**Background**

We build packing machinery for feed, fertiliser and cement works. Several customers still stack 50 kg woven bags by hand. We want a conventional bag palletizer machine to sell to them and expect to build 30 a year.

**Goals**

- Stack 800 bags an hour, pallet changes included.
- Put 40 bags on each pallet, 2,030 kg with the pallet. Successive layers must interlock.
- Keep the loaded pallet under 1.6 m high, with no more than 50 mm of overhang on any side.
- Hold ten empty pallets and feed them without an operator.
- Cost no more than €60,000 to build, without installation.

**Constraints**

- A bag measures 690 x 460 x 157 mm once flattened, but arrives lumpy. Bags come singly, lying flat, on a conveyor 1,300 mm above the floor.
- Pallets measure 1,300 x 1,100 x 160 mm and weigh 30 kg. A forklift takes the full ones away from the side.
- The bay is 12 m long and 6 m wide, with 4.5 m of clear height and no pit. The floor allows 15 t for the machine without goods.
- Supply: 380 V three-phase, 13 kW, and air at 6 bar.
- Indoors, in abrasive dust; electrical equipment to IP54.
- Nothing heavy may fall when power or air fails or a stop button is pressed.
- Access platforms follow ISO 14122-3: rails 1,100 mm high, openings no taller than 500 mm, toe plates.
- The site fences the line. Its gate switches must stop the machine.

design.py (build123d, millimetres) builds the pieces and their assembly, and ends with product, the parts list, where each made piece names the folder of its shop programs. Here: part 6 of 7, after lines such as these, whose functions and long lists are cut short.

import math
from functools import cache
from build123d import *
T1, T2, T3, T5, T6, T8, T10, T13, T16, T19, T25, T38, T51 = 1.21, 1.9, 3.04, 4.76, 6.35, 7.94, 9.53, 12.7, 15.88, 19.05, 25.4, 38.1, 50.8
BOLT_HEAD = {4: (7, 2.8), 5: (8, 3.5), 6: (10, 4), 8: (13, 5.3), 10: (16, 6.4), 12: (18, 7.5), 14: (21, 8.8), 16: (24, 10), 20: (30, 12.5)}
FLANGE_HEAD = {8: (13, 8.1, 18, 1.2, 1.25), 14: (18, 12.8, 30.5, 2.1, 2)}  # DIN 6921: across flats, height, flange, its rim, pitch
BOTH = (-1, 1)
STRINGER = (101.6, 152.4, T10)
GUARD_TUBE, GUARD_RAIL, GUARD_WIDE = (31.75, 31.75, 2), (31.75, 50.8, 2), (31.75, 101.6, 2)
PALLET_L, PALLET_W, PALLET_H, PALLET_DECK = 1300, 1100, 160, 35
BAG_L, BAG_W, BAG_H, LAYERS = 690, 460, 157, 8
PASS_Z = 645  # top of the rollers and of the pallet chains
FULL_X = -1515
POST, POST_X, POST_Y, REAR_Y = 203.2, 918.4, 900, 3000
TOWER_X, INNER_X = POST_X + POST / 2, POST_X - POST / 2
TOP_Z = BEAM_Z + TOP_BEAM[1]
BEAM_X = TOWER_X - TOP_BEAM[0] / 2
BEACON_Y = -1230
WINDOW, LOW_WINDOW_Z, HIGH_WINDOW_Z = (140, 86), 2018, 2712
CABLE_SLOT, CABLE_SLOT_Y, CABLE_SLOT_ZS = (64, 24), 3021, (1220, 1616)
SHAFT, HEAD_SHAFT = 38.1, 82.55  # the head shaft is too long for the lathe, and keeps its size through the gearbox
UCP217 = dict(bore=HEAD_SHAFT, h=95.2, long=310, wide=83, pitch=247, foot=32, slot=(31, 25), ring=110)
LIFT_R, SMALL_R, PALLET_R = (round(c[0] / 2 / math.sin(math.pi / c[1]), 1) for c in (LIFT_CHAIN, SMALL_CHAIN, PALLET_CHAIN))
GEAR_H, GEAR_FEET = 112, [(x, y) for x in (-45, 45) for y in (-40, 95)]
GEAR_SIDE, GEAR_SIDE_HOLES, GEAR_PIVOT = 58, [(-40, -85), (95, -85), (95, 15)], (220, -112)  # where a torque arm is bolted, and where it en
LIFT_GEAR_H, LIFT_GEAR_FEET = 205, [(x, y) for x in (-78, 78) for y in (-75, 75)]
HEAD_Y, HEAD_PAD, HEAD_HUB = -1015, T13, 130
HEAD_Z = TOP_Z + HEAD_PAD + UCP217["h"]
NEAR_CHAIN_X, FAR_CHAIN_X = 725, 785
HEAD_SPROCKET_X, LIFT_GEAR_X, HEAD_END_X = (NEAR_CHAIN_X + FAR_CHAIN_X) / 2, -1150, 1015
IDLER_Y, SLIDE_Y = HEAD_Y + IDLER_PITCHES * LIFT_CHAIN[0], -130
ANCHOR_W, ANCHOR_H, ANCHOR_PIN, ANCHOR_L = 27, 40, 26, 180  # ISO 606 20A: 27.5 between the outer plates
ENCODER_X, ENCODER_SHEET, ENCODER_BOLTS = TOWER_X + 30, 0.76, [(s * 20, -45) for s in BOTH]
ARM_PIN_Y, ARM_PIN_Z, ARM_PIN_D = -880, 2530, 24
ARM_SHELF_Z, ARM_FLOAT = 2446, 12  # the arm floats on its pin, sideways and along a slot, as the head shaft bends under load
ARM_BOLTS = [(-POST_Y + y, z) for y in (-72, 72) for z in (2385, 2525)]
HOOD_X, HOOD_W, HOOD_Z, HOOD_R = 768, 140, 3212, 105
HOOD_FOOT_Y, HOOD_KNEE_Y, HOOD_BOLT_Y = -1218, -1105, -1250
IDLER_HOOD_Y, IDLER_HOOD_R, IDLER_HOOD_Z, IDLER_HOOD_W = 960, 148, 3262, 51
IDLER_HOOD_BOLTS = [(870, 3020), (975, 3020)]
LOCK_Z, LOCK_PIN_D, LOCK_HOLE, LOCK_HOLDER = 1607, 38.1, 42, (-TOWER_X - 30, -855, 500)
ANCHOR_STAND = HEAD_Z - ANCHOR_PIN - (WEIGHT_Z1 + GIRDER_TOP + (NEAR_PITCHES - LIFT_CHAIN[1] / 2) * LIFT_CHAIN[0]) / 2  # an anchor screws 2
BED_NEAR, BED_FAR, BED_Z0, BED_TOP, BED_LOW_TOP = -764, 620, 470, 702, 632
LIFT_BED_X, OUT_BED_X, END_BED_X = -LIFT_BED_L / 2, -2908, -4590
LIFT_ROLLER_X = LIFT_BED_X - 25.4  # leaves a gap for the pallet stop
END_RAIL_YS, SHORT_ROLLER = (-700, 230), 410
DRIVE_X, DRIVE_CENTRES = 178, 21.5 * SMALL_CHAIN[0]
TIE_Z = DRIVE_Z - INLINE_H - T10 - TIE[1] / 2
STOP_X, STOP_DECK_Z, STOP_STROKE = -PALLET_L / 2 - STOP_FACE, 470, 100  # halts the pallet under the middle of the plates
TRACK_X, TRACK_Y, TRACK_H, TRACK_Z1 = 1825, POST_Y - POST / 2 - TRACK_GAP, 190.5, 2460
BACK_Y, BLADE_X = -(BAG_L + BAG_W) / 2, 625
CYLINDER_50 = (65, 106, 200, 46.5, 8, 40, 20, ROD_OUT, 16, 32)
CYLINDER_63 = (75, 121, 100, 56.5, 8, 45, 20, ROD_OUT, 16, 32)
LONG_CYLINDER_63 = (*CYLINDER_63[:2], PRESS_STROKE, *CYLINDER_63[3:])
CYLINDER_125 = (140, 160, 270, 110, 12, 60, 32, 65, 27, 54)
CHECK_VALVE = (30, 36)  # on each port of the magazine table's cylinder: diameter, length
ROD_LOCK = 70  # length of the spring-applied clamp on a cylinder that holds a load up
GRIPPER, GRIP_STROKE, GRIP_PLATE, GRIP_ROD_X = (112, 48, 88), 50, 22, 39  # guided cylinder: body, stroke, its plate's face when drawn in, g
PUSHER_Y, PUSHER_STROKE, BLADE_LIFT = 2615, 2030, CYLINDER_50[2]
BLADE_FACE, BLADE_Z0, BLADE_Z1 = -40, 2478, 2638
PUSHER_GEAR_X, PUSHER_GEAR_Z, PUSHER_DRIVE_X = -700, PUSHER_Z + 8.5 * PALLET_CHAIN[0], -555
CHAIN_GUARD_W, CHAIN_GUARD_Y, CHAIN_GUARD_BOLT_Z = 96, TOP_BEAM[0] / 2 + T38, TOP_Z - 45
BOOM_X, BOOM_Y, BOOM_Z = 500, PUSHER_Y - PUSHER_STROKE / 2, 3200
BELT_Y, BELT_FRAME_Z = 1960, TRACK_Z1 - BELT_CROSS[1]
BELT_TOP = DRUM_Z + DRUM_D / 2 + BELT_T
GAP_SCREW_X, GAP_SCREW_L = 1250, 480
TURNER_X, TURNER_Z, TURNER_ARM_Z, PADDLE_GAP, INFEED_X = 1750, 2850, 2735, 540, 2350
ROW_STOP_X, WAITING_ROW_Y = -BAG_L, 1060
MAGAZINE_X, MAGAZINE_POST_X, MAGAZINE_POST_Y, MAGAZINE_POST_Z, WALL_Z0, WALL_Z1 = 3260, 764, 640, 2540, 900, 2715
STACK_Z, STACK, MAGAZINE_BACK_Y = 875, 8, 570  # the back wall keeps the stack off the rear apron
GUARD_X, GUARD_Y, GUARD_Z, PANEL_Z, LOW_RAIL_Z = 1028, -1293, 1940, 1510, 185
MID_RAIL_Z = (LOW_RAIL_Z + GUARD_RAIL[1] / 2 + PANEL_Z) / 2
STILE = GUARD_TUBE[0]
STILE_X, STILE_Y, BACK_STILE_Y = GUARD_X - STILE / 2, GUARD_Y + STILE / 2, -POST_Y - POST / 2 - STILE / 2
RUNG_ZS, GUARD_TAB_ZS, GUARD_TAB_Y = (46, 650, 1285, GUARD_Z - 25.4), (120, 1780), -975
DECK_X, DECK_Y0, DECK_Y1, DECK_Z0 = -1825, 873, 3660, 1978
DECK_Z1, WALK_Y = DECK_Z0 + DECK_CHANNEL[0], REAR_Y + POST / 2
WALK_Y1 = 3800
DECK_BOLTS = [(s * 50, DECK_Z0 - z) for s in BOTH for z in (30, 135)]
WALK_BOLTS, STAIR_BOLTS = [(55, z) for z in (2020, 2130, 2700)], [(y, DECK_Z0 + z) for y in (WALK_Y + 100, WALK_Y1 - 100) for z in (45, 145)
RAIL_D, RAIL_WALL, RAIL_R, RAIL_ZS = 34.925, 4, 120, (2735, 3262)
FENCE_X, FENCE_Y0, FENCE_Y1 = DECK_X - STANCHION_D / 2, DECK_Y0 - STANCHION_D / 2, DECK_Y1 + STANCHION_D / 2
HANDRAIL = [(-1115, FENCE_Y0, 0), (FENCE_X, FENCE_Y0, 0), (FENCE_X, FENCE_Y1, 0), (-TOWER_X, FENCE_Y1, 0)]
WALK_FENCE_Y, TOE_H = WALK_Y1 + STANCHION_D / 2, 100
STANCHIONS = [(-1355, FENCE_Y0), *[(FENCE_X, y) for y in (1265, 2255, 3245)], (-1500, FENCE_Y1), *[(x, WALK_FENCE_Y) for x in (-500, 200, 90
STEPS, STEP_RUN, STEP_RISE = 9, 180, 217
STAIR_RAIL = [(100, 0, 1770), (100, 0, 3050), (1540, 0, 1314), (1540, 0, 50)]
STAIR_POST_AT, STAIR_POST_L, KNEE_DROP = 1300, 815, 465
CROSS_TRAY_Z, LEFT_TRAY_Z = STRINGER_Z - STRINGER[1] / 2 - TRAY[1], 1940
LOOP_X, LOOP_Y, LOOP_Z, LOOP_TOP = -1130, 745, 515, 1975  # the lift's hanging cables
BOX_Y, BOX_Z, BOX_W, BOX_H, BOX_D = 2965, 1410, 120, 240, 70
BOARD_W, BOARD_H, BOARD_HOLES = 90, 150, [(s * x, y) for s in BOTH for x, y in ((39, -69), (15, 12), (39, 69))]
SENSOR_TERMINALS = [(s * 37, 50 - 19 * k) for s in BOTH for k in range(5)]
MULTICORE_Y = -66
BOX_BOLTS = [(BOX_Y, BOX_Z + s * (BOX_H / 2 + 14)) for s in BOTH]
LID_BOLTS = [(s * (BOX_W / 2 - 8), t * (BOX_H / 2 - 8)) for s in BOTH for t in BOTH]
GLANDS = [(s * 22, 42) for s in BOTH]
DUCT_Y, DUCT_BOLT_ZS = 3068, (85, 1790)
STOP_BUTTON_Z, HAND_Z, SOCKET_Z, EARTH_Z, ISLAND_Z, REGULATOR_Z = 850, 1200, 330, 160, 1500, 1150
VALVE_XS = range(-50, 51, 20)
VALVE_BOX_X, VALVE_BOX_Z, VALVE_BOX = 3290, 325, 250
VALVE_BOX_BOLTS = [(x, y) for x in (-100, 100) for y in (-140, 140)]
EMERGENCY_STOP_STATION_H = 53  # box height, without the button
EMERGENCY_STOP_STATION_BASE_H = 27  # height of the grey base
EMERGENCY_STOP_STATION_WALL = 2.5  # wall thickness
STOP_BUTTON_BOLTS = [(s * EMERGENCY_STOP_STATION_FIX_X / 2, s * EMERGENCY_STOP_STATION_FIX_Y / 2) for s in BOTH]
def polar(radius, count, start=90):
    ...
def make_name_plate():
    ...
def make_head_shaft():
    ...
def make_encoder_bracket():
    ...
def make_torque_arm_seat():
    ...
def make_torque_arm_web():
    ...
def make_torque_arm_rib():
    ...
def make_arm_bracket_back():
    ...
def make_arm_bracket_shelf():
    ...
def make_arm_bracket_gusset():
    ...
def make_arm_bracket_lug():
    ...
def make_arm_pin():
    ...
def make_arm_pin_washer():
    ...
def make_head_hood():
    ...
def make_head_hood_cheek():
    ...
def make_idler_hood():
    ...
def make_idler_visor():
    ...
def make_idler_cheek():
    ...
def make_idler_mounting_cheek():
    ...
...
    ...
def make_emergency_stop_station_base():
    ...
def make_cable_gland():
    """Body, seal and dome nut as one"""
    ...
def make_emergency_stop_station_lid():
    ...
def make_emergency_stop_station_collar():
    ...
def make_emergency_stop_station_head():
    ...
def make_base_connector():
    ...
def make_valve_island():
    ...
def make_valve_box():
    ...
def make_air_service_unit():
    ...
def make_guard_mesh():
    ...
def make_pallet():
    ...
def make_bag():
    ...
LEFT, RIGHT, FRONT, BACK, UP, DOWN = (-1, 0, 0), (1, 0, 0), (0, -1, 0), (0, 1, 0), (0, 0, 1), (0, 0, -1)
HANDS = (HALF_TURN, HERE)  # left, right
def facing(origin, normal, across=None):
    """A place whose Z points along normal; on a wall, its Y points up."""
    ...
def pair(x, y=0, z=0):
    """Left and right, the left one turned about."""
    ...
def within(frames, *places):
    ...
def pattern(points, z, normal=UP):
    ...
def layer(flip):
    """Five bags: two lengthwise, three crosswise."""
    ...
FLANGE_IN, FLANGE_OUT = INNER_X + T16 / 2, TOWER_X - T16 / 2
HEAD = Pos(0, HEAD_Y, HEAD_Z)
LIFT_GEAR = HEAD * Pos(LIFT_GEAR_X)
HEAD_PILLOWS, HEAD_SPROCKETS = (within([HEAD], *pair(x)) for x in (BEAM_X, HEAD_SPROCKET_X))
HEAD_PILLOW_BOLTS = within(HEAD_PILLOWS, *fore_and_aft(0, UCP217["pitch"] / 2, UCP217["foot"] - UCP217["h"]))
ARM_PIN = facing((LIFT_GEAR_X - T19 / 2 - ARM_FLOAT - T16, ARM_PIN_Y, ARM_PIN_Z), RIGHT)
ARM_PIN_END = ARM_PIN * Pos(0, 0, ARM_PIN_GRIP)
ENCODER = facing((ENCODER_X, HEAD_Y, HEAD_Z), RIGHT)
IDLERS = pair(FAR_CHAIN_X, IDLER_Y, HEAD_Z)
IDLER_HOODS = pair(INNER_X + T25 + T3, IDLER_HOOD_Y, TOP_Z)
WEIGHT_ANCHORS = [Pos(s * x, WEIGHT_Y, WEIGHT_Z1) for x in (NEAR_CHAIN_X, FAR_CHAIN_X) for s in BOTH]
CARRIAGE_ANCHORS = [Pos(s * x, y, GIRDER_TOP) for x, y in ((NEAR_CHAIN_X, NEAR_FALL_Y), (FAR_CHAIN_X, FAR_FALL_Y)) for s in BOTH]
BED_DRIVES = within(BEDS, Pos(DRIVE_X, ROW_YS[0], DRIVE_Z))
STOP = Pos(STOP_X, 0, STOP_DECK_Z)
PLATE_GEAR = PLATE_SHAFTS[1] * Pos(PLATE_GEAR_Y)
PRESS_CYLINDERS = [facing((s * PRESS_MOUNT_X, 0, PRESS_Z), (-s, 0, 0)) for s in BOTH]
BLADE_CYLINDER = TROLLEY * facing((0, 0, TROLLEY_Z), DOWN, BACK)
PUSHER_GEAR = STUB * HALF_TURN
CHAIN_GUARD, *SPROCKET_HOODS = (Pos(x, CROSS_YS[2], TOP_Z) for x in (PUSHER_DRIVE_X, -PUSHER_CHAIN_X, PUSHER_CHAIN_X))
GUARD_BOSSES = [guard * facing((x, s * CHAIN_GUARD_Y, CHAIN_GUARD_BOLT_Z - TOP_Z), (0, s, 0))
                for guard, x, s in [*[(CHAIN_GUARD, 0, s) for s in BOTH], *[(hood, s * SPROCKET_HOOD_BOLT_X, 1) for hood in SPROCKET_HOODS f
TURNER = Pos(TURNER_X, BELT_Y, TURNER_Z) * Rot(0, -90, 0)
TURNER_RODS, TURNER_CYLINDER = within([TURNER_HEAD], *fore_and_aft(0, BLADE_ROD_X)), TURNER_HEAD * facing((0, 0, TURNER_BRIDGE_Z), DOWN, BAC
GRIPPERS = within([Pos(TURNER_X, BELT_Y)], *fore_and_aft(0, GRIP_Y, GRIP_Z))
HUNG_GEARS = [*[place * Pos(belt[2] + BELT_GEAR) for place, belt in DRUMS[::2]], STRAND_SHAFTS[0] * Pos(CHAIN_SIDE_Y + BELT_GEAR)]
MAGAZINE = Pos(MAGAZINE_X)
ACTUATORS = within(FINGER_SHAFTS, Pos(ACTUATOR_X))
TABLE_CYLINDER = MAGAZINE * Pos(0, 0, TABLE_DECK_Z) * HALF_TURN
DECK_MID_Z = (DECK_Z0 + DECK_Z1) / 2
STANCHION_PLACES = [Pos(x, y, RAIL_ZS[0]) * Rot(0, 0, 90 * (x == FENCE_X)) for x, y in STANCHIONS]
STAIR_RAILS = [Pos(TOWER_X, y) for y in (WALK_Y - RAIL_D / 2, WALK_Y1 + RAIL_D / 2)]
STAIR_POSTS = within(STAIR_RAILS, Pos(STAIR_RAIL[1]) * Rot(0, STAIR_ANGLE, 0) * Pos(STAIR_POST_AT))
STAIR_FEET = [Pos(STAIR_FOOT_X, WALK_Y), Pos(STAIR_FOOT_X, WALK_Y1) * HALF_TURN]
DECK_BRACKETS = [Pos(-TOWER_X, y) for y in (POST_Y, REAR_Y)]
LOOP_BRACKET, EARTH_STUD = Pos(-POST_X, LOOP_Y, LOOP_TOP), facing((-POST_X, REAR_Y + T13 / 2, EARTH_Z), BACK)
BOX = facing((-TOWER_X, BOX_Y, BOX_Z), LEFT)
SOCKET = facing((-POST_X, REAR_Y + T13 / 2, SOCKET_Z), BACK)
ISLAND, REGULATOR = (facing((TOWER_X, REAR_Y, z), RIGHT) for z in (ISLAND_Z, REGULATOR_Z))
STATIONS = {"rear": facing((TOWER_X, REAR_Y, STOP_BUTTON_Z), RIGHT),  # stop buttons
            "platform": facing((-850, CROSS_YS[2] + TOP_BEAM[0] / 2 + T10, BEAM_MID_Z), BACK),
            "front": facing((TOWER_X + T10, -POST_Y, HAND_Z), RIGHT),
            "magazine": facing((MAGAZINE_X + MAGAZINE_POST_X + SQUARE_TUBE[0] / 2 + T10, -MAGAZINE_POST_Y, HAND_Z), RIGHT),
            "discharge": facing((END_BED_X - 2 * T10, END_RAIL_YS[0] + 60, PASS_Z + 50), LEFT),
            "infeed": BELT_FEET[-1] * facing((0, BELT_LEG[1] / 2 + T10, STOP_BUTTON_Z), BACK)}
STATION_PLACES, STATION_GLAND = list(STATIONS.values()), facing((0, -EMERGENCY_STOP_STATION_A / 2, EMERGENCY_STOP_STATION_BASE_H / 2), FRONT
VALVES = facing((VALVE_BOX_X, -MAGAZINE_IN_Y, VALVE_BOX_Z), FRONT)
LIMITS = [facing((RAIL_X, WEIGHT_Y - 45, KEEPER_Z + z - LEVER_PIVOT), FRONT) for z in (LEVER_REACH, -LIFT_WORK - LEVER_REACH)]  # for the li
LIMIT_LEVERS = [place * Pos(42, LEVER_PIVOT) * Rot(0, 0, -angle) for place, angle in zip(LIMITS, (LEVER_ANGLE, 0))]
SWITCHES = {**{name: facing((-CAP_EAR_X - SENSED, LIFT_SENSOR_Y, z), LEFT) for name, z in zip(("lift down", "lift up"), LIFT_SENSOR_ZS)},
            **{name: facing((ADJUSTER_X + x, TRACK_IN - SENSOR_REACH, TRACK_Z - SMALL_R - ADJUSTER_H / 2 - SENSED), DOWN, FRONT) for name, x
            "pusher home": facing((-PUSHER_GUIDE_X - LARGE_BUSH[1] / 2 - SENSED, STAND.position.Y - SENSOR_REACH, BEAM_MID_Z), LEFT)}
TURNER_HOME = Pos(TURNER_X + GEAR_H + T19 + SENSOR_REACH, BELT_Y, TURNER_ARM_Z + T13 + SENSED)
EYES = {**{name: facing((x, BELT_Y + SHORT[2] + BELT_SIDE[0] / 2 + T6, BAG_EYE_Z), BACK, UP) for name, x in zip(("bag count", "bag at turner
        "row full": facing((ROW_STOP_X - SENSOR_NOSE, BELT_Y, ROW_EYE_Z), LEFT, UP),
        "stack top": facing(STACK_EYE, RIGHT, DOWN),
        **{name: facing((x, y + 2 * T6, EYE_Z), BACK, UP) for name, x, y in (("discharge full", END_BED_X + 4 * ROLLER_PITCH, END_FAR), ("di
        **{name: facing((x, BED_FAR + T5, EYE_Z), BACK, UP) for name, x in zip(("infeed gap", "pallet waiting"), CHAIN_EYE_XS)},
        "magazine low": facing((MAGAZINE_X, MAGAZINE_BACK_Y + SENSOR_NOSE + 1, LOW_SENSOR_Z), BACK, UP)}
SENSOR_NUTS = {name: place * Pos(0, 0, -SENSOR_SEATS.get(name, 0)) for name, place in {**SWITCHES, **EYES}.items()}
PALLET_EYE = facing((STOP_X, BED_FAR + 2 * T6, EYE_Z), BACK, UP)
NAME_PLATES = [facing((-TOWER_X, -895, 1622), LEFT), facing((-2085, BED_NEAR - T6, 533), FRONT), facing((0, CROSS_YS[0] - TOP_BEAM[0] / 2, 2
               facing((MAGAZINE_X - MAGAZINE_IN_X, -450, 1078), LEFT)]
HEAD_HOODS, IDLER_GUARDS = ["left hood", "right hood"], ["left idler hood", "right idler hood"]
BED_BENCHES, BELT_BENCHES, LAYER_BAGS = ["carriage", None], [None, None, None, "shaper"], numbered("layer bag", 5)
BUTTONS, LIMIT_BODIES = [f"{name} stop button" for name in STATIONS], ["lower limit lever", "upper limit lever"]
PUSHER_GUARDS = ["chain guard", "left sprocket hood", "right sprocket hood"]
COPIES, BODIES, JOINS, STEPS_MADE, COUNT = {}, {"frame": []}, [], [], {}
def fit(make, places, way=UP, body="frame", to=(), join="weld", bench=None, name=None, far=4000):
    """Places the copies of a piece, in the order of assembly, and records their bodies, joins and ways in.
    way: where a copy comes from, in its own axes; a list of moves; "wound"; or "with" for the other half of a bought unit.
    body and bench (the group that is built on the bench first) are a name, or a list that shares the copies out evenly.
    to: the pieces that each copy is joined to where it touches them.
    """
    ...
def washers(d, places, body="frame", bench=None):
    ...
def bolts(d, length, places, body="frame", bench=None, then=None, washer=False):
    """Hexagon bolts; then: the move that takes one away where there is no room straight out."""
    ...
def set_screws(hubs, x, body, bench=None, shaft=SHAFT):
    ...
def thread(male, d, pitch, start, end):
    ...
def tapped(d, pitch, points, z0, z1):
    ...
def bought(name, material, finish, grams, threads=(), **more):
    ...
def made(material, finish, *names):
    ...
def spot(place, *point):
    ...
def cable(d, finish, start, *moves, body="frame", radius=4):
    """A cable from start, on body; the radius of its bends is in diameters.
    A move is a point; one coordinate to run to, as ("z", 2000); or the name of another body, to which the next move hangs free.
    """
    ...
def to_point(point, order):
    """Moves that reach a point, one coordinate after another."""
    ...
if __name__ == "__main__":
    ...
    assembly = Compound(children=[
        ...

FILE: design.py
        *fit(make_inner_guard_cheek, [CHAIN_GUARD * Pos((CHAIN_GUARD_W - T3) / 2)], RIGHT, to="Pusher chain guard", bench=PUSHER_GUARDS[0]),  # Inner guard cheek
        *fit(make_outer_guard_cheek, [CHAIN_GUARD * Pos((T3 - CHAIN_GUARD_W) / 2)], LEFT, to="Pusher chain guard", bench=PUSHER_GUARDS[0]),  # Outer guard cheek
        *fit(make_sprocket_hood, SPROCKET_HOODS, bench=PUSHER_GUARDS[1:]),  # Sprocket hood
        *fit(make_sprocket_hood_cheek, within(SPROCKET_HOODS, *[Pos(s * (CHAIN_GUARD_W - T3) / 2) for s in BOTH]), DOWN, to="Sprocket hood", bench=PUSHER_GUARDS[1:]),  # Sprocket hood cheek
        *bolts(6, 12, within(GUARD_BOSSES, Pos(0, 0, T3))),  # Bolt M6x12
        # the lift drive
        *fit(make_arm_bracket_back, [Pos(-TOWER_X, -POST_Y)], bench="arm bracket"),  # Arm bracket back
        *fit(make_arm_bracket_shelf, [Pos(-TOWER_X - T13, ARM_PIN_Y, ARM_SHELF_Z)], to="Arm bracket back", bench="arm bracket"),  # Arm bracket shelf
        *fit(make_arm_bracket_gusset, [Pos(-TOWER_X - T13, ARM_PIN_Y, ARM_SHELF_Z - T16)], DOWN, to=("Arm bracket back", "Arm bracket shelf"), bench="arm bracket"),  # Arm bracket gusset
        *fit(make_arm_bracket_lug, [Pos(LIFT_GEAR_X + s * (T19 / 2 + ARM_FLOAT + T16 / 2), ARM_PIN_Y, ARM_PIN_Z) for s in BOTH], to="Arm bracket shelf", bench="arm bracket"),  # Arm bracket lug
        *bolts(16, 30, [facing((-TOWER_X - T13, y, z), LEFT) for y, z in ARM_BOLTS[::2]], then=(0, 0, 250)),  # Bolt M16x30
        *bolts(16, 30, [facing((-TOWER_X - T13, y, z), LEFT) for y, z in ARM_BOLTS[1::2]], then=(0, 1000, 0)),  # Bolt M16x30
        *fit(make_head_shaft, [HEAD], body="head shaft", bench="head"),  # Head shaft

        *fit(make_head_key, within(HEAD_SPROCKETS, Pos(0, 0, HEAD_SHAFT / 2)), body="head shaft", bench="head"),  # Head key
        *fit(make_head_sprocket, HEAD_SPROCKETS, RIGHT, "head shaft", bench="head"),  # Head sprocket
        *set_screws(HEAD_SPROCKETS, 0, "head shaft", "head", HEAD_SHAFT),  # Set screw
        *fit(make_head_pillow_block, HEAD_PILLOWS, RIGHT, bench="head"),  # Head pillow block
        *fit(make_head_insert, HEAD_PILLOWS, "with", "head shaft"),  # Head insert
        *set_screws(HEAD_PILLOWS, grub_x(UCP217), "head shaft", "head", HEAD_SHAFT),  # Set screw
        *washers(20, HEAD_PILLOW_BOLTS),  # Washer M20
        *bolts(20, 60, HEAD_PILLOW_BOLTS, washer=True),  # Bolt M20x60
        *fit(make_torque_arm_seat, [LIFT_GEAR * Pos(0, 0, -LIFT_GEAR_H - T13)], bench="torque arm"),  # Torque arm seat
        *fit(make_torque_arm_web, [Pos(LIFT_GEAR_X, ARM_PIN_Y, ARM_PIN_Z)], DOWN, to="Torque arm seat", bench="torque arm"),  # Torque arm web
        *fit(make_torque_arm_rib, within([Pos(LIFT_GEAR_X, ARM_PIN_Y, HEAD_Z - LIFT_GEAR_H - T13)], *HANDS), RIGHT, to=("Torque arm seat", "Torque arm web"), bench="torque arm"),  # Torque arm rib
        *fit(make_arm_pin, [ARM_PIN], DOWN),  # Arm pin
        *fit(make_arm_pin_washer, [ARM_PIN_END], far=20),  # Arm pin washer
        *bolts(10, 20, [ARM_PIN_END * Pos(0, 0, T5)]),  # Bolt M10x20
        *fit(make_gear_key, [LIFT_GEAR * Pos(0, 0, HEAD_SHAFT / 2)], body="head shaft"),  # Gear key
        *fit(make_lift_gearmotor, [LIFT_GEAR], LEFT),  # Lift gearmotor
        *fit(make_lift_gearmotor_output, [LIFT_GEAR], "with", "head shaft"),  # Lift gearmotor output
        *bolts(16, 35, within([LIFT_GEAR], *pattern(LIFT_GEAR_FEET, -LIFT_GEAR_H - T13, DOWN))),  # Bolt M16x35
        *set_screws([LIFT_GEAR], 117, "head shaft", shaft=HEAD_SHAFT),  # Set screw
        *fit(make_encoder_bracket, [Pos(TOWER_X, HEAD_Y, TOP_Z)], RIGHT),  # Encoder bracket
        *bolts(6, 16, [facing((TOWER_X + ENCODER_SHEET, HEAD_Y + y, TOP_Z + z), RIGHT) for y, z in ENCODER_BOLTS]),  # Bolt M6x16
        *fit(make_encoder, [ENCODER]),  # Encoder
        *fit(make_encoder_shaft, [ENCODER], "with", "head shaft"),  # Encoder shaft
        *bolts(4, 10, within([ENCODER], *pair(28, 0, 3))),  # Bolt M4x10
        *fit(make_encoder_nut, [facing((ENCODER_X - ENCODER_SHEET, HEAD_Y + s * 28, HEAD_Z), LEFT) for s in BOTH], [(0, 0, 8), (0, 300, 0)]),  # Encoder nut
        *fit(make_idler_sleeve, IDLERS),  # Idler sleeve
        *fit(make_idler_sprocket, IDLERS, "with", ["left idler", "right idler"]),  # Idler sprocket
        *bolts(20, 80, within(IDLERS, facing((-24, 0, 0), LEFT))),  # Bolt M20x80
        *fit(make_near_lift_chain, [Pos(s * NEAR_CHAIN_X) for s in BOTH], "wound"),  # Near lift chain
        *fit(make_far_lift_chain, [Pos(s * FAR_CHAIN_X) for s in BOTH], "wound"),  # Far lift chain
        *fit(make_head_hood, [Pos(s * HOOD_X) for s in BOTH], bench=HEAD_HOODS),  # Head hood
        *fit(make_head_hood_cheek, [Pos(s * HOOD_X + t * (HOOD_W - T3) / 2) for s in BOTH for t in BOTH], DOWN, to="Head hood", bench=HEAD_HOODS),  # Head hood cheek
        *bolts(6, 10, [Pos(s * HOOD_X + x, HOOD_BOLT_Y, TOP_Z + T2) for s in BOTH for x in (-40, 40)]),  # Bolt M6x10
        *fit(make_idler_hood, within(IDLER_HOODS, Pos(-IDLER_HOOD_W / 4)), bench=IDLER_GUARDS),  # Idler hood
        *fit(make_idler_visor, [Pos(place.position) for place in within(IDLER_HOODS, Pos(-1.25 * IDLER_HOOD_W))], to="Idler hood", bench=IDLER_GUARDS),  # Idler visor
        *fit(make_idler_mounting_cheek, [Pos(place.position) for place in within(IDLER_HOODS, Pos(-T3 / 2))], DOWN, to="Idler hood", bench=IDLER_GUARDS),  # Idler mounting cheek
        *fit(make_idler_cheek, within(IDLER_HOODS, Pos(T3 / 2 - 2 * IDLER_HOOD_W)), DOWN, to="Idler visor", bench=IDLER_GUARDS),  # Idler cheek
        *bolts(8, 20, [facing((s * (INNER_X + T25 + T3), y, z), (s, 0, 0)) for s in BOTH for y, z in IDLER_HOOD_BOLTS]),  # Bolt M8x20
        # the platform and the stairs
        *fit(make_deck_bracket_back, DECK_BRACKETS, LEFT),  # Deck bracket back
        *fit(make_deck_bracket, within(DECK_BRACKETS, Pos(0, 0, DECK_Z0)), LEFT, to="Deck bracket back"),  # Deck bracket
        *bolts(16, 30, within(DECK_BRACKETS, *[facing((-T16, y, z), LEFT) for y, z in DECK_BOLTS])),  # Bolt M16x30
        *fit(make_long_deck_channel, [Pos(x, (DECK_Y0 + DECK_Y1) / 2, DECK_MID_Z) * Rot(0, 180 * k, 0) for k, x in enumerate((DECK_X, -TOWER_X))], BACK, to=("Deck bracket", "Deck bracket back")),  # Long deck channel
        *fit(make_short_deck_channel, [Pos((DECK_X - TOWER_X) / 2, y, DECK_MID_Z) * Rot(0, 0, 90 if y < DECK_Y1 else -90) for y in (DECK_Y0, 1800, 2730, DECK_Y1)], to="Long deck channel", far=100),  # Short deck channel
        *fit(make_deck_plate, [Pos(DECK_X, DECK_Y0, DECK_Z1)], BACK, to="Long deck channel"),  # Deck plate
        *fit(make_walk_end, [Pos(s * (TOWER_X - T10 / 2)) for s in BOTH], BACK, to="Long deck channel"),  # Walk end
        *fit(make_walk_lug, [Pos(s * (INNER_X - T16 / 2), REAR_Y) for s in BOTH], BACK),  # Walk lug
        *bolts(16, 30, [facing((s * (INNER_X - T16), REAR_Y + y, z), (-s, 0, 0)) for s in BOTH for y, z in WALK_BOLTS]),  # Bolt M16x30
        *fit(make_walk_channel, [Pos(0, WALK_Y, DECK_MID_Z) * Rot(0, 0, 90), Pos(0, WALK_Y1, DECK_MID_Z) * Rot(0, 0, -90)], DOWN, to=("Walk end", "Walk lug"), far=500),  # Walk channel
        *fit(make_walk_screen, [Pos(0, WALK_Y)], BACK, to=("Walk channel", "Walk lug")),  # Walk screen
        *fit(make_walk_plate, [Pos(0, WALK_Y, DECK_Z1)], BACK, to="Walk channel"),  # Walk plate
        *fit(make_toe_plate, [Pos(0, WALK_Y1 - 8, DECK_Z1 + T6)], to="Walk plate"),  # Toe plate
        *fit(make_leg_foot, STAIR_FEET),  # Leg foot
        *fit(make_stair_head, [Pos(TOWER_X)], RIGHT),  # Stair head
        *bolts(12, 25, [facing((TOWER_X + T10, y, z), RIGHT) for y, z in STAIR_BOLTS]),  # Bolt M12x25
        *fit(make_stair_stringer, [Pos(TOWER_X, y) for y in (WALK_Y + T6 / 2, WALK_Y1 - T6 / 2)], to=("Stair head", "Leg foot")),  # Stair stringer
        *fit(make_stair_tread, [Pos(TOWER_X + 10 + k * STEP_RUN, (WALK_Y + WALK_Y1) / 2, DECK_Z1 - (k + 1) * STEP_RISE) for k in range(STEPS)], RIGHT, to="Stair stringer"),  # Stair tread
        *fit(make_lower_stanchion, STANCHION_PLACES, to=("Long deck channel", "Short deck channel", "Walk channel")),  # Lower stanchion
        *fit(make_stanchion_cap, STANCHION_PLACES, DOWN, to="Lower stanchion", far=300),  # Stanchion cap
        *fit(make_stanchion_tab, [facing((DECK_X, y, DECK_Z0 + 5), LEFT) for x, y in STANCHIONS if x == FENCE_X], RIGHT, to=("Long deck channel", "Lower stanchion"), far=100),  # Stanchion tab
        *fit(make_handrail, [Pos(0, 0, RAIL_ZS[0])], to="Lower stanchion"),  # Handrail
        *fit(make_walk_rail, [Pos(-TOWER_X, WALK_FENCE_Y, RAIL_ZS[0])], to="Lower stanchion"),  # Walk rail
        *fit(make_upper_stanchion, STANCHION_PLACES, to=("Handrail", "Walk rail")),  # Upper stanchion
        *fit(make_handrail, [Pos(0, 0, RAIL_ZS[1])], to="Upper stanchion"),  # Handrail
        *fit(make_walk_rail, [Pos(-TOWER_X, WALK_FENCE_Y, RAIL_ZS[1])], to="Upper stanchion"),  # Walk rail
        *fit(make_rail_cap, [facing((x, y, z), RIGHT) for z in RAIL_ZS for x, y in (HANDRAIL[0][:2], HANDRAIL[-1][:2], (-TOWER_X - T3, WALK_FENCE_Y), (TOWER_X, WALK_FENCE_Y))], BACK, to=("Handrail", "Walk rail"), far=100),  # Rail cap
        *fit(make_stair_rail, STAIR_RAILS, to="Stair stringer"),  # Stair rail
        *fit(make_rail_cap, within(STAIR_RAILS, facing(STAIR_RAIL[0], DOWN), facing(STAIR_RAIL[-1], DOWN)), to="Stair rail", far=100),  # Rail cap
        *fit(make_stair_post, STAIR_POSTS, DOWN, to=("Stair rail", "Stair stringer"), far=40),  # Stair post
        *fit(make_rail_cap, within(STAIR_POSTS, facing((0, 0, -STAIR_POST_L), DOWN)), to="Stair post", far=100),  # Rail cap
        *[copy for s, place in zip(BOTH, STAIR_RAILS) for copy in fit(make_knee_rail, [place * Pos(0, s * (RAIL_D + T6) / 2)], (0, s, 0), to=("Stair rail", "Stair post"), far=100)],  # Knee rail
        # switches, electrics and air
        *fit(make_proximity_switch, list(SWITCHES.values())[:2], [(0, 0, 70), (120, 0, 0), (0, 0, 1200)]),  # Proximity switch
        *fit(make_proximity_switch, list(SWITCHES.values())[2:], far=70),  # Proximity switch
        *fit(make_proximity_switch, [TURNER_HOME], body="turner lift", far=70),  # Proximity switch
        *fit(make_photo_eye, [place for name, place in EYES.items() if name != "stack top"], far=70),  # Photo eye
        *fit(make_photo_eye, [EYES["stack top"]], [(0, 0, 70), (250, 0, 0), (0, 0, 1200)]),  # Photo eye
        *fit(make_photo_eye, [PALLET_EYE], body="lift", far=70),  # Photo eye
        *fit(make_sensor_nut, list(SENSOR_NUTS.values()), far=65),  # Sensor nut
        *fit(make_sensor_nut, [PALLET_EYE, TURNER_HOME], body=["lift", "turner lift"], far=45),  # Sensor nut
        *fit(make_window_trim, [facing((-POST_X, y, z), FRONT) for y, z in ((POST_Y, LOW_WINDOW_Z), (REAR_Y, LOW_WINDOW_Z), (REAR_Y, HIGH_WINDOW_Z))], "wound"),  # Window trim
        *fit(make_slot_trim, [facing((-FLANGE_OUT, CABLE_SLOT_Y, z), LEFT) for z in CABLE_SLOT_ZS], "wound"),  # Slot trim
        *fit(make_hole_trim, [LOOP_BRACKET, facing((LOOP_X, BED_FAR + T6 / 2, LOOP_Z), BACK)], "wound", ["frame", "lift"]),  # Hole trim
        *fit(make_limit_switch, within(LIMITS, Pos(42))),  # Limit switch
        *fit(make_limit_switch_lever, LIMIT_LEVERS, "with", LIMIT_BODIES),  # Limit switch lever
        *bolts(5, 40, within(within(LIMITS, Pos(42)), *pair(15, -20, 34))),  # Bolt M5x40
        *fit(make_beacon_base, [Pos(-BEAM_X, BEACON_Y, TOP_Z)]),  # Beacon base
        *fit(make_beacon_dome, [Pos(-BEAM_X, BEACON_Y, TOP_Z)], "with"),  # Beacon dome
        *fit(make_base_connector, [SOCKET], far=300),  # Base connector
        *bolts(6, 16, within([SOCKET], *pair(50, -115, 4))),  # Bolt M6x16
        *fit(make_duct, [Pos(-TOWER_X, DUCT_Y)], LEFT),  # Duct
        *bolts(6, 16, [facing((-TOWER_X - 2, DUCT_Y, z), LEFT) for z in DUCT_BOLT_ZS]),  # Bolt M6x16
        *fit(make_junction_box, [BOX]),  # Junction box
        *bolts(6, 16, [facing((-TOWER_X - 4, y, z), LEFT) for y, z in BOX_BOLTS]),  # Bolt M6x16
        *fit(make_sensor_board, [BOX * Pos(0, 0, 14)]),  # Sensor board
        *fit(make_board_screw, within([BOX], *pattern(BOARD_HOLES, 15.6))),  # Board screw
        *fit(make_junction_box_lid, [BOX]),  # Junction box lid
        *bolts(4, 16, within([BOX], *pattern(LID_BOLTS, BOX_D))),  # Bolt M4x16
        *fit(make_station_plate, STATION_PLACES[1:], to=("Pusher beam", "Front post flange", "Magazine post", "End stop", "Short climb leg"), far=200),  # Station plate
        *fit(make_emergency_stop_station_base, STATION_PLACES, far=200),  # Emergency stop station base
        *fit(make_cable_gland, within(STATION_PLACES, STATION_GLAND), far=20),  # Cable gland
        *fit(make_station_screw, within(STATION_PLACES, *pattern(STOP_BUTTON_BOLTS, EMERGENCY_STOP_STATION_WALL)), far=200),  # Station screw
        *fit(make_emergency_stop_station_lid, STATION_PLACES, far=200),  # Emergency stop station lid
        *fit(make_emergency_stop_station_collar, STATION_PLACES, "with"),  # Emergency stop station collar
        *fit(make_emergency_stop_station_head, STATION_PLACES, "with", BUTTONS),  # Emergency stop station head
        *fit(make_valve_box, [VALVES]),  # Valve box
        *bolts(6, 12, within([VALVES], *pattern(VALVE_BOX_BOLTS, 4))),  # Bolt M6x12
        *fit(make_valve_island, [ISLAND], [(0, 0, 60), (-200, 0, 0), (0, 0, 1000)]),  # Valve island
        *fit(make_air_service_unit, [REGULATOR], far=300),  # Air service unit
        *bolts(6, 16, within([ISLAND, REGULATOR * Pos(0, 50)], *pair(80, 0, 4))),  # Bolt M6x16
        # the mesh guard, the locking pin and the rating plates
        *fit(make_guard_stile, [p for y in (STILE_Y, BACK_STILE_Y) for p in pair(STILE_X, y)], bench="guard"),  # Guard stile
        *fit(make_guard_rung, [p for z in RUNG_ZS for p in pair(STILE_X, (STILE_Y + BACK_STILE_Y) / 2, z)], to="Guard stile", bench="guard"),  # Guard rung
        *fit(make_guard_rail, [Pos(0, STILE_Y, z) for z in (LOW_RAIL_Z, PANEL_Z + GUARD_RAIL[1] / 2, RUNG_ZS[-1])], FRONT, to="Guard stile", bench="guard"),  # Guard rail
        *fit(make_guard_mid_rail, [Pos(0, STILE_Y, MID_RAIL_Z)], FRONT, to="Guard stile", bench="guard"),  # Guard mid rail
        *fit(make_guard_mullion, [Pos(0, STILE_Y, bay[0]) * Rot(0, 0, 90) for bay in guard_bays()], LEFT, to=("Guard rail", "Guard mid rail"), bench="guard"),  # Guard mullion
        *fit(make_guard_panel, [Pos(0, GUARD_Y)], FRONT, to="Guard rail", bench="guard"),  # Guard panel
        *fit(make_guard_mesh, [Pos(s * 510, GUARD_Y + STILE, sum(bay) / 2) for s in BOTH for bay in guard_bays()], BACK, to=("Guard rail", "Guard mid rail"), bench="guard"),  # Guard mesh
        *fit(make_guard_tab, [Pos(s * (TOWER_X - T16 - T6 / 2), GUARD_TAB_Y, z) for s in BOTH for z in GUARD_TAB_ZS], BACK, to="Guard stile", bench="guard"),  # Guard tab
        *bolts(10, 20, [facing((s * (TOWER_X - T16 - T6), GUARD_TAB_Y, z), (-s, 0, 0), FRONT) for s in BOTH for z in GUARD_TAB_ZS], then=(120, 0, 0)),  # Bolt M10x20
        *fit(make_lock_pin, [Pos(LOCK_HOLDER) * Pos(0, 0, T10)], bench="lock pin"),  # Lock pin
        *fit(make_lock_pin_collar, [Pos(LOCK_HOLDER) * Pos(0, 0, T10)], to="Lock pin", bench="lock pin"),  # Lock pin collar
        *fit(make_lock_pin_handle, [Pos(LOCK_HOLDER) * Pos(0, 0, T10 + T13)], to="Lock pin collar", bench="lock pin"),  # Lock pin handle
        *fit(make_name_plate, NAME_PLATES, to=("Front post flange", "Bed high side", "Cross beam", "Magazine apron", "Magazine wall"), join="glue", far=25),  # Name plate
        # pallets and bags: a layer's first row waits on the buffer table, and its second lies on the grouping belt
        *fit(make_pallet, [Pos(FULL_X, 0, PASS_Z)], [(-1500, 0, 0), (0, 0, 2000)], "full pallet"),  # Pallet
        *fit(make_bag, [Pos(FULL_X, 0, PASS_Z + PALLET_H + k * BAG_H) * p for k in range(LAYERS) for p in layer(k)], body="full pallet", far=170),  # Bag
        *fit(make_pallet, [MAGAZINE * Pos(0, 0, PASS_Z)], RIGHT, "empty pallet"),  # Pallet
        *fit(make_pallet, [MAGAZINE * Pos(0, 0, STACK_Z + k * PALLET_H) for k in range(1, STACK)], body="pallet stack", to="Pallet", join="rests"),  # Pallet
        *fit(make_bag, within([Pos(0, BELT_Y - BAG_W / 2, BELT_TOP)], *layer(0)[2:]), [(-2170, 0, 0), (0, 0, 1500)], LAYER_BAGS[2:]),  # Bag
        *fit(make_bag, within([Pos(0, WAITING_ROW_Y + BAG_L / 2, TRACK_Z1 + T6)], *layer(0)[:2]), [(0, -1250, 0), (0, 0, 1500)], LAYER_BAGS[:2]),  # Bag
        *fit(make_bag, [Pos(INFEED_X, BELT_Y, BELT_TOP)], body="incoming bag"),  # Bag
    ])

    GREEN, ORANGE, GREY, BLACK = "#a9d3bd paint", "#f0921e paint", "#62666e paint", "blackened steel"
    S235, IRON = "mild steel S235", "cast iron"
    PER_MM_LIFT, PER_MM_SMALL = (round(math.degrees(1 / r), 4) for r in (LIFT_R, SMALL_R))
    GEAR_THREADS = tapped(10, 1.5, GEAR_FEET, -GEAR_H, 22 - GEAR_H) + [thread(False, 10, 1.5, (-GEAR_SIDE, y, z), (22 - GEAR_SIDE, y, z)) for y, z in GEAR_SIDE_HOLES]
    # The pusher's travel when it meets the second row and when it has brought the layer home, and how far each row slides
    MEETS, DELIVERS = (PUSHER_Y + BLADE_FACE - y for y in (BELT_Y + BAG_L / 2, -BACK_Y))
    FIRST_RUN, SECOND_RUN = WAITING_ROW_Y + BAG_L / 2, DELIVERS - MEETS
    FIRST_ROW, SECOND_ROW = dict.fromkeys(LAYER_BAGS[:2], FIRST_RUN), dict.fromkeys(LAYER_BAGS[2:], SECOND_RUN)

    POWER, SIGNAL, AIR = "black rubber", "grey plastic", "#2878c8 plastic"
    SOCKET_TOP, TRAY_Z, LOW_TRAY_Z, TOP_LANES = SOCKET_Z + 100, TOP_Z + 10, CROSS_TRAY_Z + 8, (0, 13, 22, 29, 36, 46)

    def up_the_post(k):
        """Up the back of the rear post, through its web, and out at the top."""
        return (-908 + TOP_LANES[k], 3080, SOCKET_TOP), ("z", HIGH_WINDOW_Z), ("y", 2925)

    def by_top_tray(k, y):
        return *up_the_post(k), ("z", TOP_Z + 60), ("y", 2810), (-905 + TOP_LANES[k], 2690, TRAY_Z), ("y", y)

    def by_cross_tray(k):
        """Up the rear post and along the rear cross tray, out beyond the right stringer."""
        y = 2760 + 13 * k
        return (-925 + 13 * k, 3055, SOCKET_TOP), ("z", LOW_WINDOW_Z - 34 + 12 * k), ("y", 2872), ("x", -820 + 14 * k), ("z", 2140), ("y", y), (-600, y, LOW_TRAY_Z), ("x", 1050 + 12 * k)

    def by_right_tray(k, y):
        return *by_cross_tray(k), (1050 + 12 * k, 2680, LOW_TRAY_Z - 28), ("y", y)

    def by_front_tray(k):
        """Leftward along the front cross tray, and over its rim behind."""
        y = 1130 + 7 * k
        return ("y", y), ("z", LOW_TRAY_Z), ("x", -700), (-790 + 7 * k, y, 2120), ("y", 1250 + 7 * k), ("z", 2000)

    def by_floor(k, x, y):
        """Out of the back of the rear post, and along the floor under the base ties."""
        return (-990 + 13 * k, 3080, SOCKET_TOP), ("z", 520), ("y", 3170 + 13 * k), ("z", 8), ("x", x), ("y", y)

    def to_station(k, name, *route):
        """From the base connector, along the floor, and up through a stop button's gland."""
        place = STATIONS[name]
        return cable(7, SIGNAL, (-990 + 9 * k, 3055, SOCKET_TOP), ("z", 560), ("y", 3260 + 10 * k), ("z", 4), *route, *to_point(spot(place, 0, -200, 45), "xyz"), *station_entry(place))

    def station_entry(place):
        middle = EMERGENCY_STOP_STATION_BASE_H / 2
        return spot(place, 0, -110, middle), spot(place, 0, 0, middle), spot(place, 0, 0, EMERGENCY_STOP_STATION_H - 10)

    def to_island(k):
        """Under the speed-up belt's frame to the right rear post, and down to an input of the valve island."""
        return ("z", 2150 + 8 * k), ("x", 1150 + 8 * k), ("y", 2870), *to_point(spot(ISLAND, -66, 5 + 14 * k, 32), "zxy")

    def to_valve_box(k):
        """Along the floor, under the pallet chains, to an input of the magazine's valve box."""
        return ("y", 760 + 8 * k), ("z", 4), ("x", 2160 - 8 * k), ("y", -745 - 8 * k), ("x", 3480 - 10 * k), *to_point(spot(VALVES, VALVE_BOX / 2 - 2, -65 - 20 * k, 50), "zyx")

    def to_sensor_box(k, enter):
        """Into the left tray, through the rear post, and to its terminal in the junction box."""
        x, y, _ = spot(BOX, GLANDS[k // 5][0] + polar(4.5, 5)[k % 5][0], 0, GLANDS[0][1] + polar(4.5, 5)[k % 5][1])
        (across, high), lane = SENSOR_TERMINALS[k], -995 + 6 * k
        return (("x", lane), (lane, enter, LEFT_TRAY_Z + 5), ("y", 2860), (-980 + 6 * (k // 2), 2965, LOW_WINDOW_Z - 30 + 6 * k), ("y", CABLE_SLOT_Y - 3 + 7 * (k % 2)),
                ("z", CABLE_SLOT_ZS[1] - 16 + 8 * (k // 2)), ("x", x), ("y", y), ("z", BOX_Z + 85), spot(BOX, 1.4 * across, high + 15, 48), spot(BOX, 1.4 * across, high, 19), spot(BOX, 1.1 * across, high, 19))

    def lift_loop(u, v, body="lift"):
        """Through the middle post, down a hanging loop and in through the lift bed's side."""
        x, y, end, top = u - POST_X, LOOP_Y + v, LOOP_X + u, LOW_WINDOW_Z + 18 + v
        return [(x, 1000, top), (x, y, top), (x, y, LOOP_TOP - 20), body,
                (x, y, 340), (x, y, 260), (x - 60, y, 170), (end + 60, y, 170), (end, y, 260), (end, y, LOOP_Z + v), (end, BED_FAR - 60 + v, LOOP_Z + v)]

    def hoses(start, cylinder, ports, *route, radius=4):
        """The two hoses from a valve to the ports of a cylinder or actuator, side by side."""
        beside = [move if isinstance(move, str) else (move[0], move[1] + 10) if len(move) == 2 else tuple(v + 10 for v in move) for move in route]
        return [cable(8, AIR, first, *moves, spot(cylinder, *mouth), spot(cylinder, *port), radius=radius) for first, moves, (port, mouth) in zip(start, (route, beside), ports)]

    def island_hoses(k, cylinder, ports, y, *route):
        """Up the right rear post, and forward along the stringer to y."""
        start = [spot(ISLAND, VALVE_XS[k], 45, z) for z in (14, 30)]
        return hoses(start, cylinder, ports, ("z", 2100 + 22 * k), ("y", 2850), ("x", POST_X + STRINGER[0] / 2 + 5), ("y", y), *route)

    def magazine_hoses(k, *args):
        start = [spot(VALVES, 2 - VALVE_BOX / 2, 10 * j - 30 * k, 50 - 10 * j) for j in (0, 1)]
        return hoses(start, *args[:2], ("x", 3100), (2900, -620, 440 - 30 * k), (2700 + 30 * k, -600, 220), (2760 + 30 * k, -420, 170 + 20 * k), *args[2:], radius=10)

    def ports_of(size, lock=0, valve=0):
        return [((0, size[0] / 2 + valve, z - lock), (0, size[0] / 2 + valve + 40, z - lock)) for z in (-18, 18 - size[1] - size[2])]

    ACTUATOR_PORTS = [((x, -10, -68), (x, -10, -110)) for x in (-20, 20)]
    GRIP_PORTS = [[((s * GRIPPER[0] / 2, y, 0), (s * (GRIPPER[0] / 2 + reach), y, 0)) for y, reach in ((-20, 60), (-75, 45))] for s in BOTH]
    TERMINALS = [spot(place, 0, 250, 125) for place in (*HUNG_GEARS, TURNER, PLATE_GEAR, PUSHER_GEAR)]
    PLUGS = {name: (spot(place, 0, 0, 36), spot(place, 0, 0, 70)) for name, place in {**SWITCHES, **EYES, "pallet": PALLET_EYE, "turner home": TURNER_HOME}.items()}
    CABLES = [
        # the falls of the four lift chains
        *[cable(28, BLACK, spot(place, 0, 0, ANCHOR_STAND + ANCHOR_H), "frame", ("z", lift_chain_pins(y)[-1].Y - 15), body="lift") for place, y in zip(CARRIAGE_ANCHORS, (HEAD_Y, HEAD_Y, IDLER_Y, IDLER_Y))],
        *[cable(28, BLACK, spot(place, 0, 0, ANCHOR_STAND + ANCHOR_H), "frame", ("z", lift_chain_pins(HEAD_Y)[0].Y - 15), body="counterweight") for place in WEIGHT_ANCHORS],
        # earth; lift motor and brake, beacon, encoder, limit switches, pusher motor
        cable(6, "#9cc020 plastic", spot(SOCKET, 0, -95, 45), *to_point(spot(EARTH_STUD, 0, 0, BOLT_HEAD[10][1]), "zy")),
        cable(14, POWER, *by_top_tray(0, -660), ("z", 3070), ("x", -820), ("z", 2710), ("x", -1060), (-1370, -520, 2900), spot(LIFT_GEAR, -230, 540, -75), spot(LIFT_GEAR, -173, 540, -75)),
        cable(10, "white plastic", *by_top_tray(1, -690), ("z", 3050), ("x", -820), ("z", 2750), ("x", -1060), (-1370, -590, 2920), spot(LIFT_GEAR, -220, 470, -75), spot(LIFT_GEAR, -173, 470, -75)),
        cable(6, POWER, *by_top_tray(2, BEACON_Y), ("z", TOP_Z + 50), ("x", 46 - BEAM_X)),
        cable(6, SIGNAL, *by_top_tray(3, -835), ("z", 2930), ("x", 880), ("z", 3010), ("x", ENCODER_X + 25), ("z", HEAD_Z), ("y", HEAD_Y + 19.5)),
        cable(6, POWER, *by_top_tray(4, -845), ("z", 2940), ("x", 870), ("z", 3000), ("x", 1030), ("y", -960), ("z", 1985), ("y", -1060), *to_point(spot(LIMITS[0], 42, -35, 17), "yxz")),
        cable(6, POWER, (-920, 3068, SOCKET_TOP), ("z", HIGH_WINDOW_Z), ("y", 2945), (-856, 2945, 2770), ("z", TOP_Z + 75), ("y", 2810), (-856, 2690, TRAY_Z), ("y", -1190), ("z", 2740), ("x", -990), ("y", -1030), (-998, -912, 2660),
              ("z", 60), (-950, -1050, 4), ("x", 860), *to_point(spot(LIMITS[1], 42, -35, 17), "yxz")),

        cable(11, POWER, *up_the_post(5), ("z", 3180), (-815, 2800, 3290), ("x", PUSHER_GEAR_X - 45)),
        # belts, turner and plates
        cable(11, POWER, *by_cross_tray(0), ("z", 2580), *to_point(TERMINALS[0], "yxz")),
        cable(11, POWER, *by_right_tray(1, 1260), ("z", 2580), *to_point(TERMINALS[1], "xyz")),
        cable(11, POWER, *by_right_tray(2, 1435), ("z", 2190), ("x", 2900), ("y", 1260), spot(HUNG_GEARS[2], 130, 250, 190), spot(HUNG_GEARS[2], 0, 250, 190), TERMINALS[2]),
        cable(11, POWER, *by_right_tray(3, 2485), ("z", 2205), ("x", 2900), "shaper", spot(HUNG_GEARS[3], 0, 50, 200), spot(HUNG_GEARS[3], 0, 250, 200), TERMINALS[3]),
        cable(11, POWER, *by_right_tray(4, 2550), ("z", 2220), ("x", 1940), ("z", 3010), ("x", 1850), "turner lift", (1540, 2300, TERMINALS[5][2]), *to_point(TERMINALS[5], "yx")),
        cable(11, POWER, *by_right_tray(5, 1100), ("z", 2560), *to_point(TERMINALS[6], "xyz")),
        # discharge rollers, pallet chains and the lift's rollers
        cable(11, POWER, *by_floor(0, -1110, 480), ("x", -2400), ("z", 440), ("x", -2730), ("y", 0), ("z", 530), *to_point(spot(BED_DRIVES[1], 0, 330, 115), "yz")),
        cable(11, POWER, *by_floor(1, 680, 1100), ("x", 1700), ("y", -780), ("z", 770), *to_point(TERMINALS[4], "xyz")),
        cable(11, POWER, (-940, 3055, SOCKET_TOP), ("z", LOW_WINDOW_Z - 28), ("y", 2950), (-928, 2840, LEFT_TRAY_Z + 8), ("y", 1150), *lift_loop(-12, -6),
              (LIFT_BED_X + 40, 400, TIE_Z + 32), ("y", 0), (LIFT_ROLLER_X + DRIVE_X, -120, 530), *to_point(spot(BED_DRIVES[0], 0, 330, 115), "yz")),
        # sensors, their multicore, the stop buttons and the valves
        cable(5, SIGNAL, *PLUGS["lift down"], ("x", -965), ("z", 1995), ("y", 1030), *to_sensor_box(0, 1130)),
        cable(5, SIGNAL, *PLUGS["lift up"], ("x", -950), ("z", 2005), ("y", 1040), *to_sensor_box(1, 1140)),
        cable(5, SIGNAL, *PLUGS["plates shut"], ("x", 1060), *by_front_tray(0), *to_sensor_box(2, 1350)),
        cable(5, SIGNAL, *PLUGS["plates open"], ("x", 1070), *by_front_tray(1), *to_sensor_box(3, 1360)),
        cable(5, SIGNAL, *PLUGS["pusher home"], ("z", 2770), ("x", -720), ("z", 2000), ("y", 2700), *to_sensor_box(4, 2790)),
        cable(5, SIGNAL, *PLUGS["row full"], ("y", 2680), ("z", 2010), *to_sensor_box(5, 2770)),
        *[cable(5, SIGNAL, *PLUGS[name], ("y", 2590 + 8 * k), *to_island(k)) for k, name in enumerate(("bag count", "bag at turner"))],
        cable(5, SIGNAL, *PLUGS["turner home"], ("z", 2900), ("y", 2060), "frame", (2000, 2380, 2960), ("y", 2606), *to_island(2), body="turner lift"),
        cable(5, SIGNAL, *PLUGS["stack top"], ("z", 2262), ("y", 700), ("x", 1080), *by_front_tray(2), *to_sensor_box(6, 1370)),
        cable(5, SIGNAL, *PLUGS["discharge full"], ("z", 440), ("y", 670), ("x", -1300), ("z", 5), ("y", 1050), ("x", -850), ("z", 1985), *to_sensor_box(7, 1150)),
        cable(5, SIGNAL, *PLUGS["discharge gap"], ("x", -1310), ("z", 5), ("y", 1060), ("x", -842), ("z", 1978), *to_sensor_box(8, 1160)),
        *[cable(5, SIGNAL, *PLUGS[name], *to_valve_box(k)) for k, name in enumerate(("magazine low", "pallet waiting", "infeed gap"))],
        cable(5, SIGNAL, *PLUGS["pallet"], ("z", LOOP_Z + 14), (-800, BED_FAR + 12, LOOP_Z + 14), ("x", LOOP_X - 4), *lift_loop(-4, 14, "frame")[-2::-1], ("y", 1070), *to_sensor_box(9, 1180), body="lift"),
        cable(12, SIGNAL, (-950, CABLE_SLOT_Y, SOCKET_TOP), ("z", CABLE_SLOT_ZS[0]), ("x", -TOWER_X - 42), (-TOWER_X - 42, BOX_Y + 22, 1250), ("z", BOX_Z - 105), spot(BOX, -15, MULTICORE_Y - 4, 22)),
        cable(7, SIGNAL, *by_floor(2, 1100, REAR_Y), ("z", 660), *station_entry(STATIONS["rear"])),
        cable(7, SIGNAL, (-850, 3036, SOCKET_TOP), ("z", 2600), *station_entry(STATIONS["platform"])),
        to_station(0, "front", ("x", 1150), ("y", -POST_Y), ("z", 100)),
        to_station(1, "magazine", ("x", 1160), ("y", 1000), ("x", 4200), ("y", -MAGAZINE_POST_Y), ("z", 100)),
        to_station(2, "discharge", ("x", -1200), ("y", 1100), ("x", END_BED_X - 120), ("y", END_RAIL_YS[0] + 60)),
        to_station(3, "infeed", ("x", 1170), ("y", 2700)),
        cable(9, SIGNAL, *by_floor(3, 1100, 3085), ("z", 900), (1130, 3085, 1000), ("z", 1270), spot(ISLAND, 20, -130, 25), spot(ISLAND, 20, -45, 25)),
        cable(7, SIGNAL, *by_floor(4, 700, 1250), ("x", 2180), ("y", -730), ("x", 3500), ("z", 290), *to_point(spot(VALVES, VALVE_BOX / 2 - 2, -35, 50), "yx")),
        cable(5, SIGNAL, *by_floor(5, 1115, 2930), ("z", 1280), *to_point(spot(REGULATOR, -25, 85, 36), "xyz")),
        # air
        cable(12, AIR, spot(REGULATOR, 85, 0, 36), ("y", 3160), ("z", ISLAND_Z - 25), ("y", REAR_Y + 66)),
        cable(12, AIR, spot(ISLAND, -66, -20, 25), ("y", 2830), ("z", 7), ("y", 1280), ("x", 2200), ("y", -715), ("x", 3520), ("z", 360), *to_point(spot(VALVES, VALVE_BOX / 2 - 2, 35, 50), "yx")),
        *island_hoses(0, STOP, ports_of(CYLINDER_63), 1290, (1040, 1290, 2100), ("y", 1190), ("z", LOW_TRAY_Z - 2), ("x", -760), (-850, 1190, 2105), ("y", 1085), ("z", 2024),
                      *lift_loop(2, -12), (-1040, 560, 400), ("x", STOP_X), ("y", 250)),
        *island_hoses(1, PRESS_CYLINDERS[1], ports_of(LONG_CYLINDER_63), 1040, ("x", 1040), ("z", 2800), ("y", 90), ("z", 2640)),
        *island_hoses(2, PRESS_CYLINDERS[0], ports_of(LONG_CYLINDER_63), 1070, ("x", 1060), ("z", 2765), ("y", 300), ("x", -1000), ("y", 90), ("z", 2640)),
        # The two hoses from the boom to the pusher are coiled; their coils aren't drawn
        *island_hoses(3, BLADE_CYLINDER, ports_of(CYLINDER_50, ROD_LOCK), 1100, ("x", 1030), ("z", TOP_Z + 10), (BEAM_X, BOOM_Y - 35, TOP_Z + 10), ("z", BOOM_Z), ("x", BOOM_X - 60),
                      "pusher", (230, PUSHER_Y, BOOM_Z), ("x", 120)),
        *island_hoses(4, TURNER_CYLINDER, ports_of(LONG_CYLINDER_63, ROD_LOCK), 2565, ("x", 1900), ("z", 3350), ("y", 2100)),
        # The paddles' hoses are coiled round the turner's shaft; their coils aren't drawn
        *island_hoses(5, GRIPPERS[1], GRIP_PORTS[1], 2620, ("x", 1850), ("z", 2860), ("y", 2480), "turner", (1850, 2230, 2765), ("y", 2190)),
        *[cable(8, AIR, *[spot(GRIPPERS[1], *p) for p in near], *[spot(GRIPPERS[0], *p) for p in far[::-1]], body="turner") for near, far in zip(*GRIP_PORTS)],
        *magazine_hoses(0, TABLE_CYLINDER, ports_of(CYLINDER_125, valve=CHECK_VALVE[1]), ("x", 3200)),
        *magazine_hoses(1, ACTUATORS[0], ACTUATOR_PORTS, ("x", 3880), ("y", -570), ("z", 668)),
        *magazine_hoses(2, ACTUATORS[1], ACTUATOR_PORTS, ("y", 740), ("x", 2640), ("z", 675)),
    ]
    product = {
        "name": "High-level bag palletizer",
        "yearly": 30,
        "pieces": {
            **made(S235, GREEN, "Post foot", "Post flange", "Front post flange", "Electric post flange", "Air post flange", "Post web", "Window post web",
                   "Electric post web", "Post stiffener", "Post cap", "Cable post cap", "Front post cap", "Short base tie", "Long base tie",
                   "Rear base tie", "Top buffer bracket", "Sill", "Side beam", "Beam cap", "Cross beam", "Pusher beam", "Beam sleeve", "Front beam", "Stringer",
                   "Cable tray", "Wide tray", "Head pad", "Torque arm seat", "Torque arm web", "Torque arm rib", "Arm bracket back", "Arm bracket shelf",
                   "Arm bracket gusset", "Arm bracket lug", "Idler stand", "Chain slide", "Weight rail", "Rail bracket", "Lock lug", "Lock pin holder",
                   "Girder inner web", "Girder outer web", "Girder sole", "Near girder cap", "Far girder cap", "Girder stay", "Bearer", "Lift bed near side",
                   "Lift bed far side", "Bed high side", "Bed low side", "Bed leg", "Leg foot", "Leg gusset", "Bed tie", "End bed tie", "End stop", "Cover lug",
                   "Drive shelf", "Stop deck", "Stop guide", "Track side", "Track end", "Track seat", "Track lug", "End guide bracket", "Middle guide bracket",
                   "Large bush housing", "Small bush housing", "Plate motor hanger", "Press plate", "Press boss", "Press tie", "Press guide",
                   "Press bridge", "Press bridge rib", "Back plate", "Back plate bracket", "Trolley cheek", "Trolley deck", "Pusher blade", "Pillow pad",
                   "Pusher motor seat", "Pusher motor stand", "Short belt side", "Long belt side", "Wide belt cross", "Narrow belt cross", "Grouping bed", "Short bed",
                   "Climbing bed", "Jack lug", "Belt leg", "Tall climb leg", "Short climb leg", "Belt leg cap", "Belt leg foot", "Belt leg tie",
                   "Shaper hanger", "Row stop", "Turner post", "Turner bridge", "Turner slide", "Turner cheek", "Turner shaft", "Turner arm", "Turner paddle",
                   "Chain side", "Chain cross", "Chain leg", "Wear rail", "Magazine post", "Magazine post cap", "Magazine foot", "Magazine beam", "Magazine sill",
                   "Magazine rib", "Magazine wall", "Magazine back", "Magazine skirt", "Valve plate", "Magazine apron", "Finger shaft", "Finger", "Table deck",
                   "Lift table", "Table boss", "Deck bracket", "Long deck channel", "Short deck channel", "Walk channel", "Deck plate", "Walk plate", "Stair stringer",
                   "Stair tread", "Sensor bracket", "Loop bracket", "Switch bracket", "Rail post flange", "Sensor post flange", "Rear post flange", "Deck post flange",
                   "Beam splice", "Track rib", "Press gusset", "Back plate tongue", "Guard boss", "Belt lug", "Edge strip", "Gear arm", "Pivot pad",
                   "Hanger pad", "Shaper link", "Spring spigot", "Deck bracket back", "Walk end", "Walk lug", "Walk screen", "Toe plate", "Stair head", "Inner rail",
                   "Inner rail post", "Side rail",
                   "Bag eye post", "Chain eye post", "Stack eye arm", "Station plate", "End bed bearer", "Shelf arm", "Shaper drop arm"),
            **made("aluminium 5052-H32", "#34363c paint", "Name plate"),
            **made("alloy steel 42CrMo4", "#3a3634 paint", "Head shaft"),
            **made("stainless steel 304", "stainless steel", "Encoder bracket", "Sliding plate", "Plate rib", "Plate stiffener", "Buffer table", "Divider", "Left divider"),
            **made("steel C45", BLACK, "Arm pin", "Guide wheel", "Plain wheel"),
            **made("spring steel", BLACK, "Shaper spring"),
            **made(S235, "zinc steel", "Arm pin washer", "Roller spacer", "Weight keeper", "Pallet stop", "Stop block", "Rail shim", "Shaft shim", "Nut bar", "Spring seat"),
            **made(S235, ORANGE, "Head hood", "Head hood cheek", "Idler hood", "Idler visor", "Idler cheek", "Idler mounting cheek", "Lift chain cover",
                   "Bed chain cover", "Cover end", "Drive guard face", "Drive guard wrap", "Pusher chain guard", "Hose boom", "Guard stile", "Guard rung", "Guard rail",
                   "Guard mid rail", "Guard mullion", "Guard panel", "Guard tab", "Lower stanchion", "Upper stanchion", "Stanchion cap", "Handrail", "Rail cap",
                   "Walk rail", "Stair rail", "Stair post", "Knee rail", "Stanchion tab", "Inner guard cheek", "Outer guard cheek", "Sprocket hood", "Sprocket hood cheek"),
            **made(S235, "#eaa81c paint", "Weight core", "Weight front", "Weight back", "Bumper beam", "Bumper cap", "Bumper leg", "Bumper foot"),
            **made("structural steel S355", "#c8303a paint", "Lock pin"),
            **made(S235, "#c8303a paint", "Lock pin collar", "Lock pin handle"),
            **made(S235, "#3a3634 paint", "Wheel cover", "Girder cover"),
            **made("hardened shaft steel", "steel", "Plate guide shaft", "Pusher guide shaft"),
            **made("steel C45", "steel", "Plate tail shaft", "Plate drive shaft", "Pusher tail shaft", "Pusher head shaft", "Stub shaft", "Strand tail shaft",
                   "Strand drive shaft", "Guide rail", "Wheel pin"),
            **made("hardened shaft steel", "chrome", "Press rod", "Lifting rod", "Table rod"),
            **made(S235, "#9a9c9e paint", "Wide drum tube", "Narrow drum tube", "Drum disc", "Wide drive axle", "Wide tail axle", "Narrow drive axle",
                   "Narrow tail axle"),
            **made("FR4", "green", "Sensor board"),
            **{name: {"bought": name.replace("Bolt", "ISO4017"), "finish": "zinc steel"} for name in COUNT if name.startswith("Bolt M")},
            **{f"Flange bolt M{d}x{length}": bought(f"hex flange bolt M{d} x {length}, class 8.8, zinc plated, DIN 6921", "steel", "zinc steel", grams, [thread(True, d, FLANGE_HEAD[d][4], (0, 0, 0), (0, 0, -length))])
               for d, length, grams in ((8, 20, 17), (14, 35, 74), (14, 50, 90))},
            "Anchor nut": {"bought": "ISO4032 M20"},
            "Rod nut": {"bought": "ISO4032 M16x1.5"},
            "Jack nut": {"bought": "ISO4032 M10"},
            "Encoder nut": {"bought": "ISO4032 M4"},
            **{name: {"bought": name.replace("Washer", "ISO7089"), "finish": "zinc steel"} for name in COUNT if name.startswith("Washer M")},
            "Retaining washer": {"bought": "ISO7093 M16"},
            "Gap screw": bought("threaded rod DIN976 M20 x 480", "steel", "zinc steel", 1000, [thread(True, 20, 2.5, (0, 0, 0), (0, 0, -GAP_SCREW_L))]),
            "Rail screw": {"bought": "ISO4762 M10x25"},
            "Buffer table screw": {"bought": "ISO10642 M8x16"},
            "Sensor nut": bought("sensor lock nut M18 x 1", "brass", "nickel", 8, tapped(18, 1, [(0, 0)], 0, 4)),
            "Set screw": {"bought": "ISO4026 M8x8"},
            "Table screw": {"bought": "ISO10642 M12x40"},
            "Station screw": {"bought": "ISO4762 M4x12"},
            "Board screw": {"bought": "ISO4762 M3x8"},
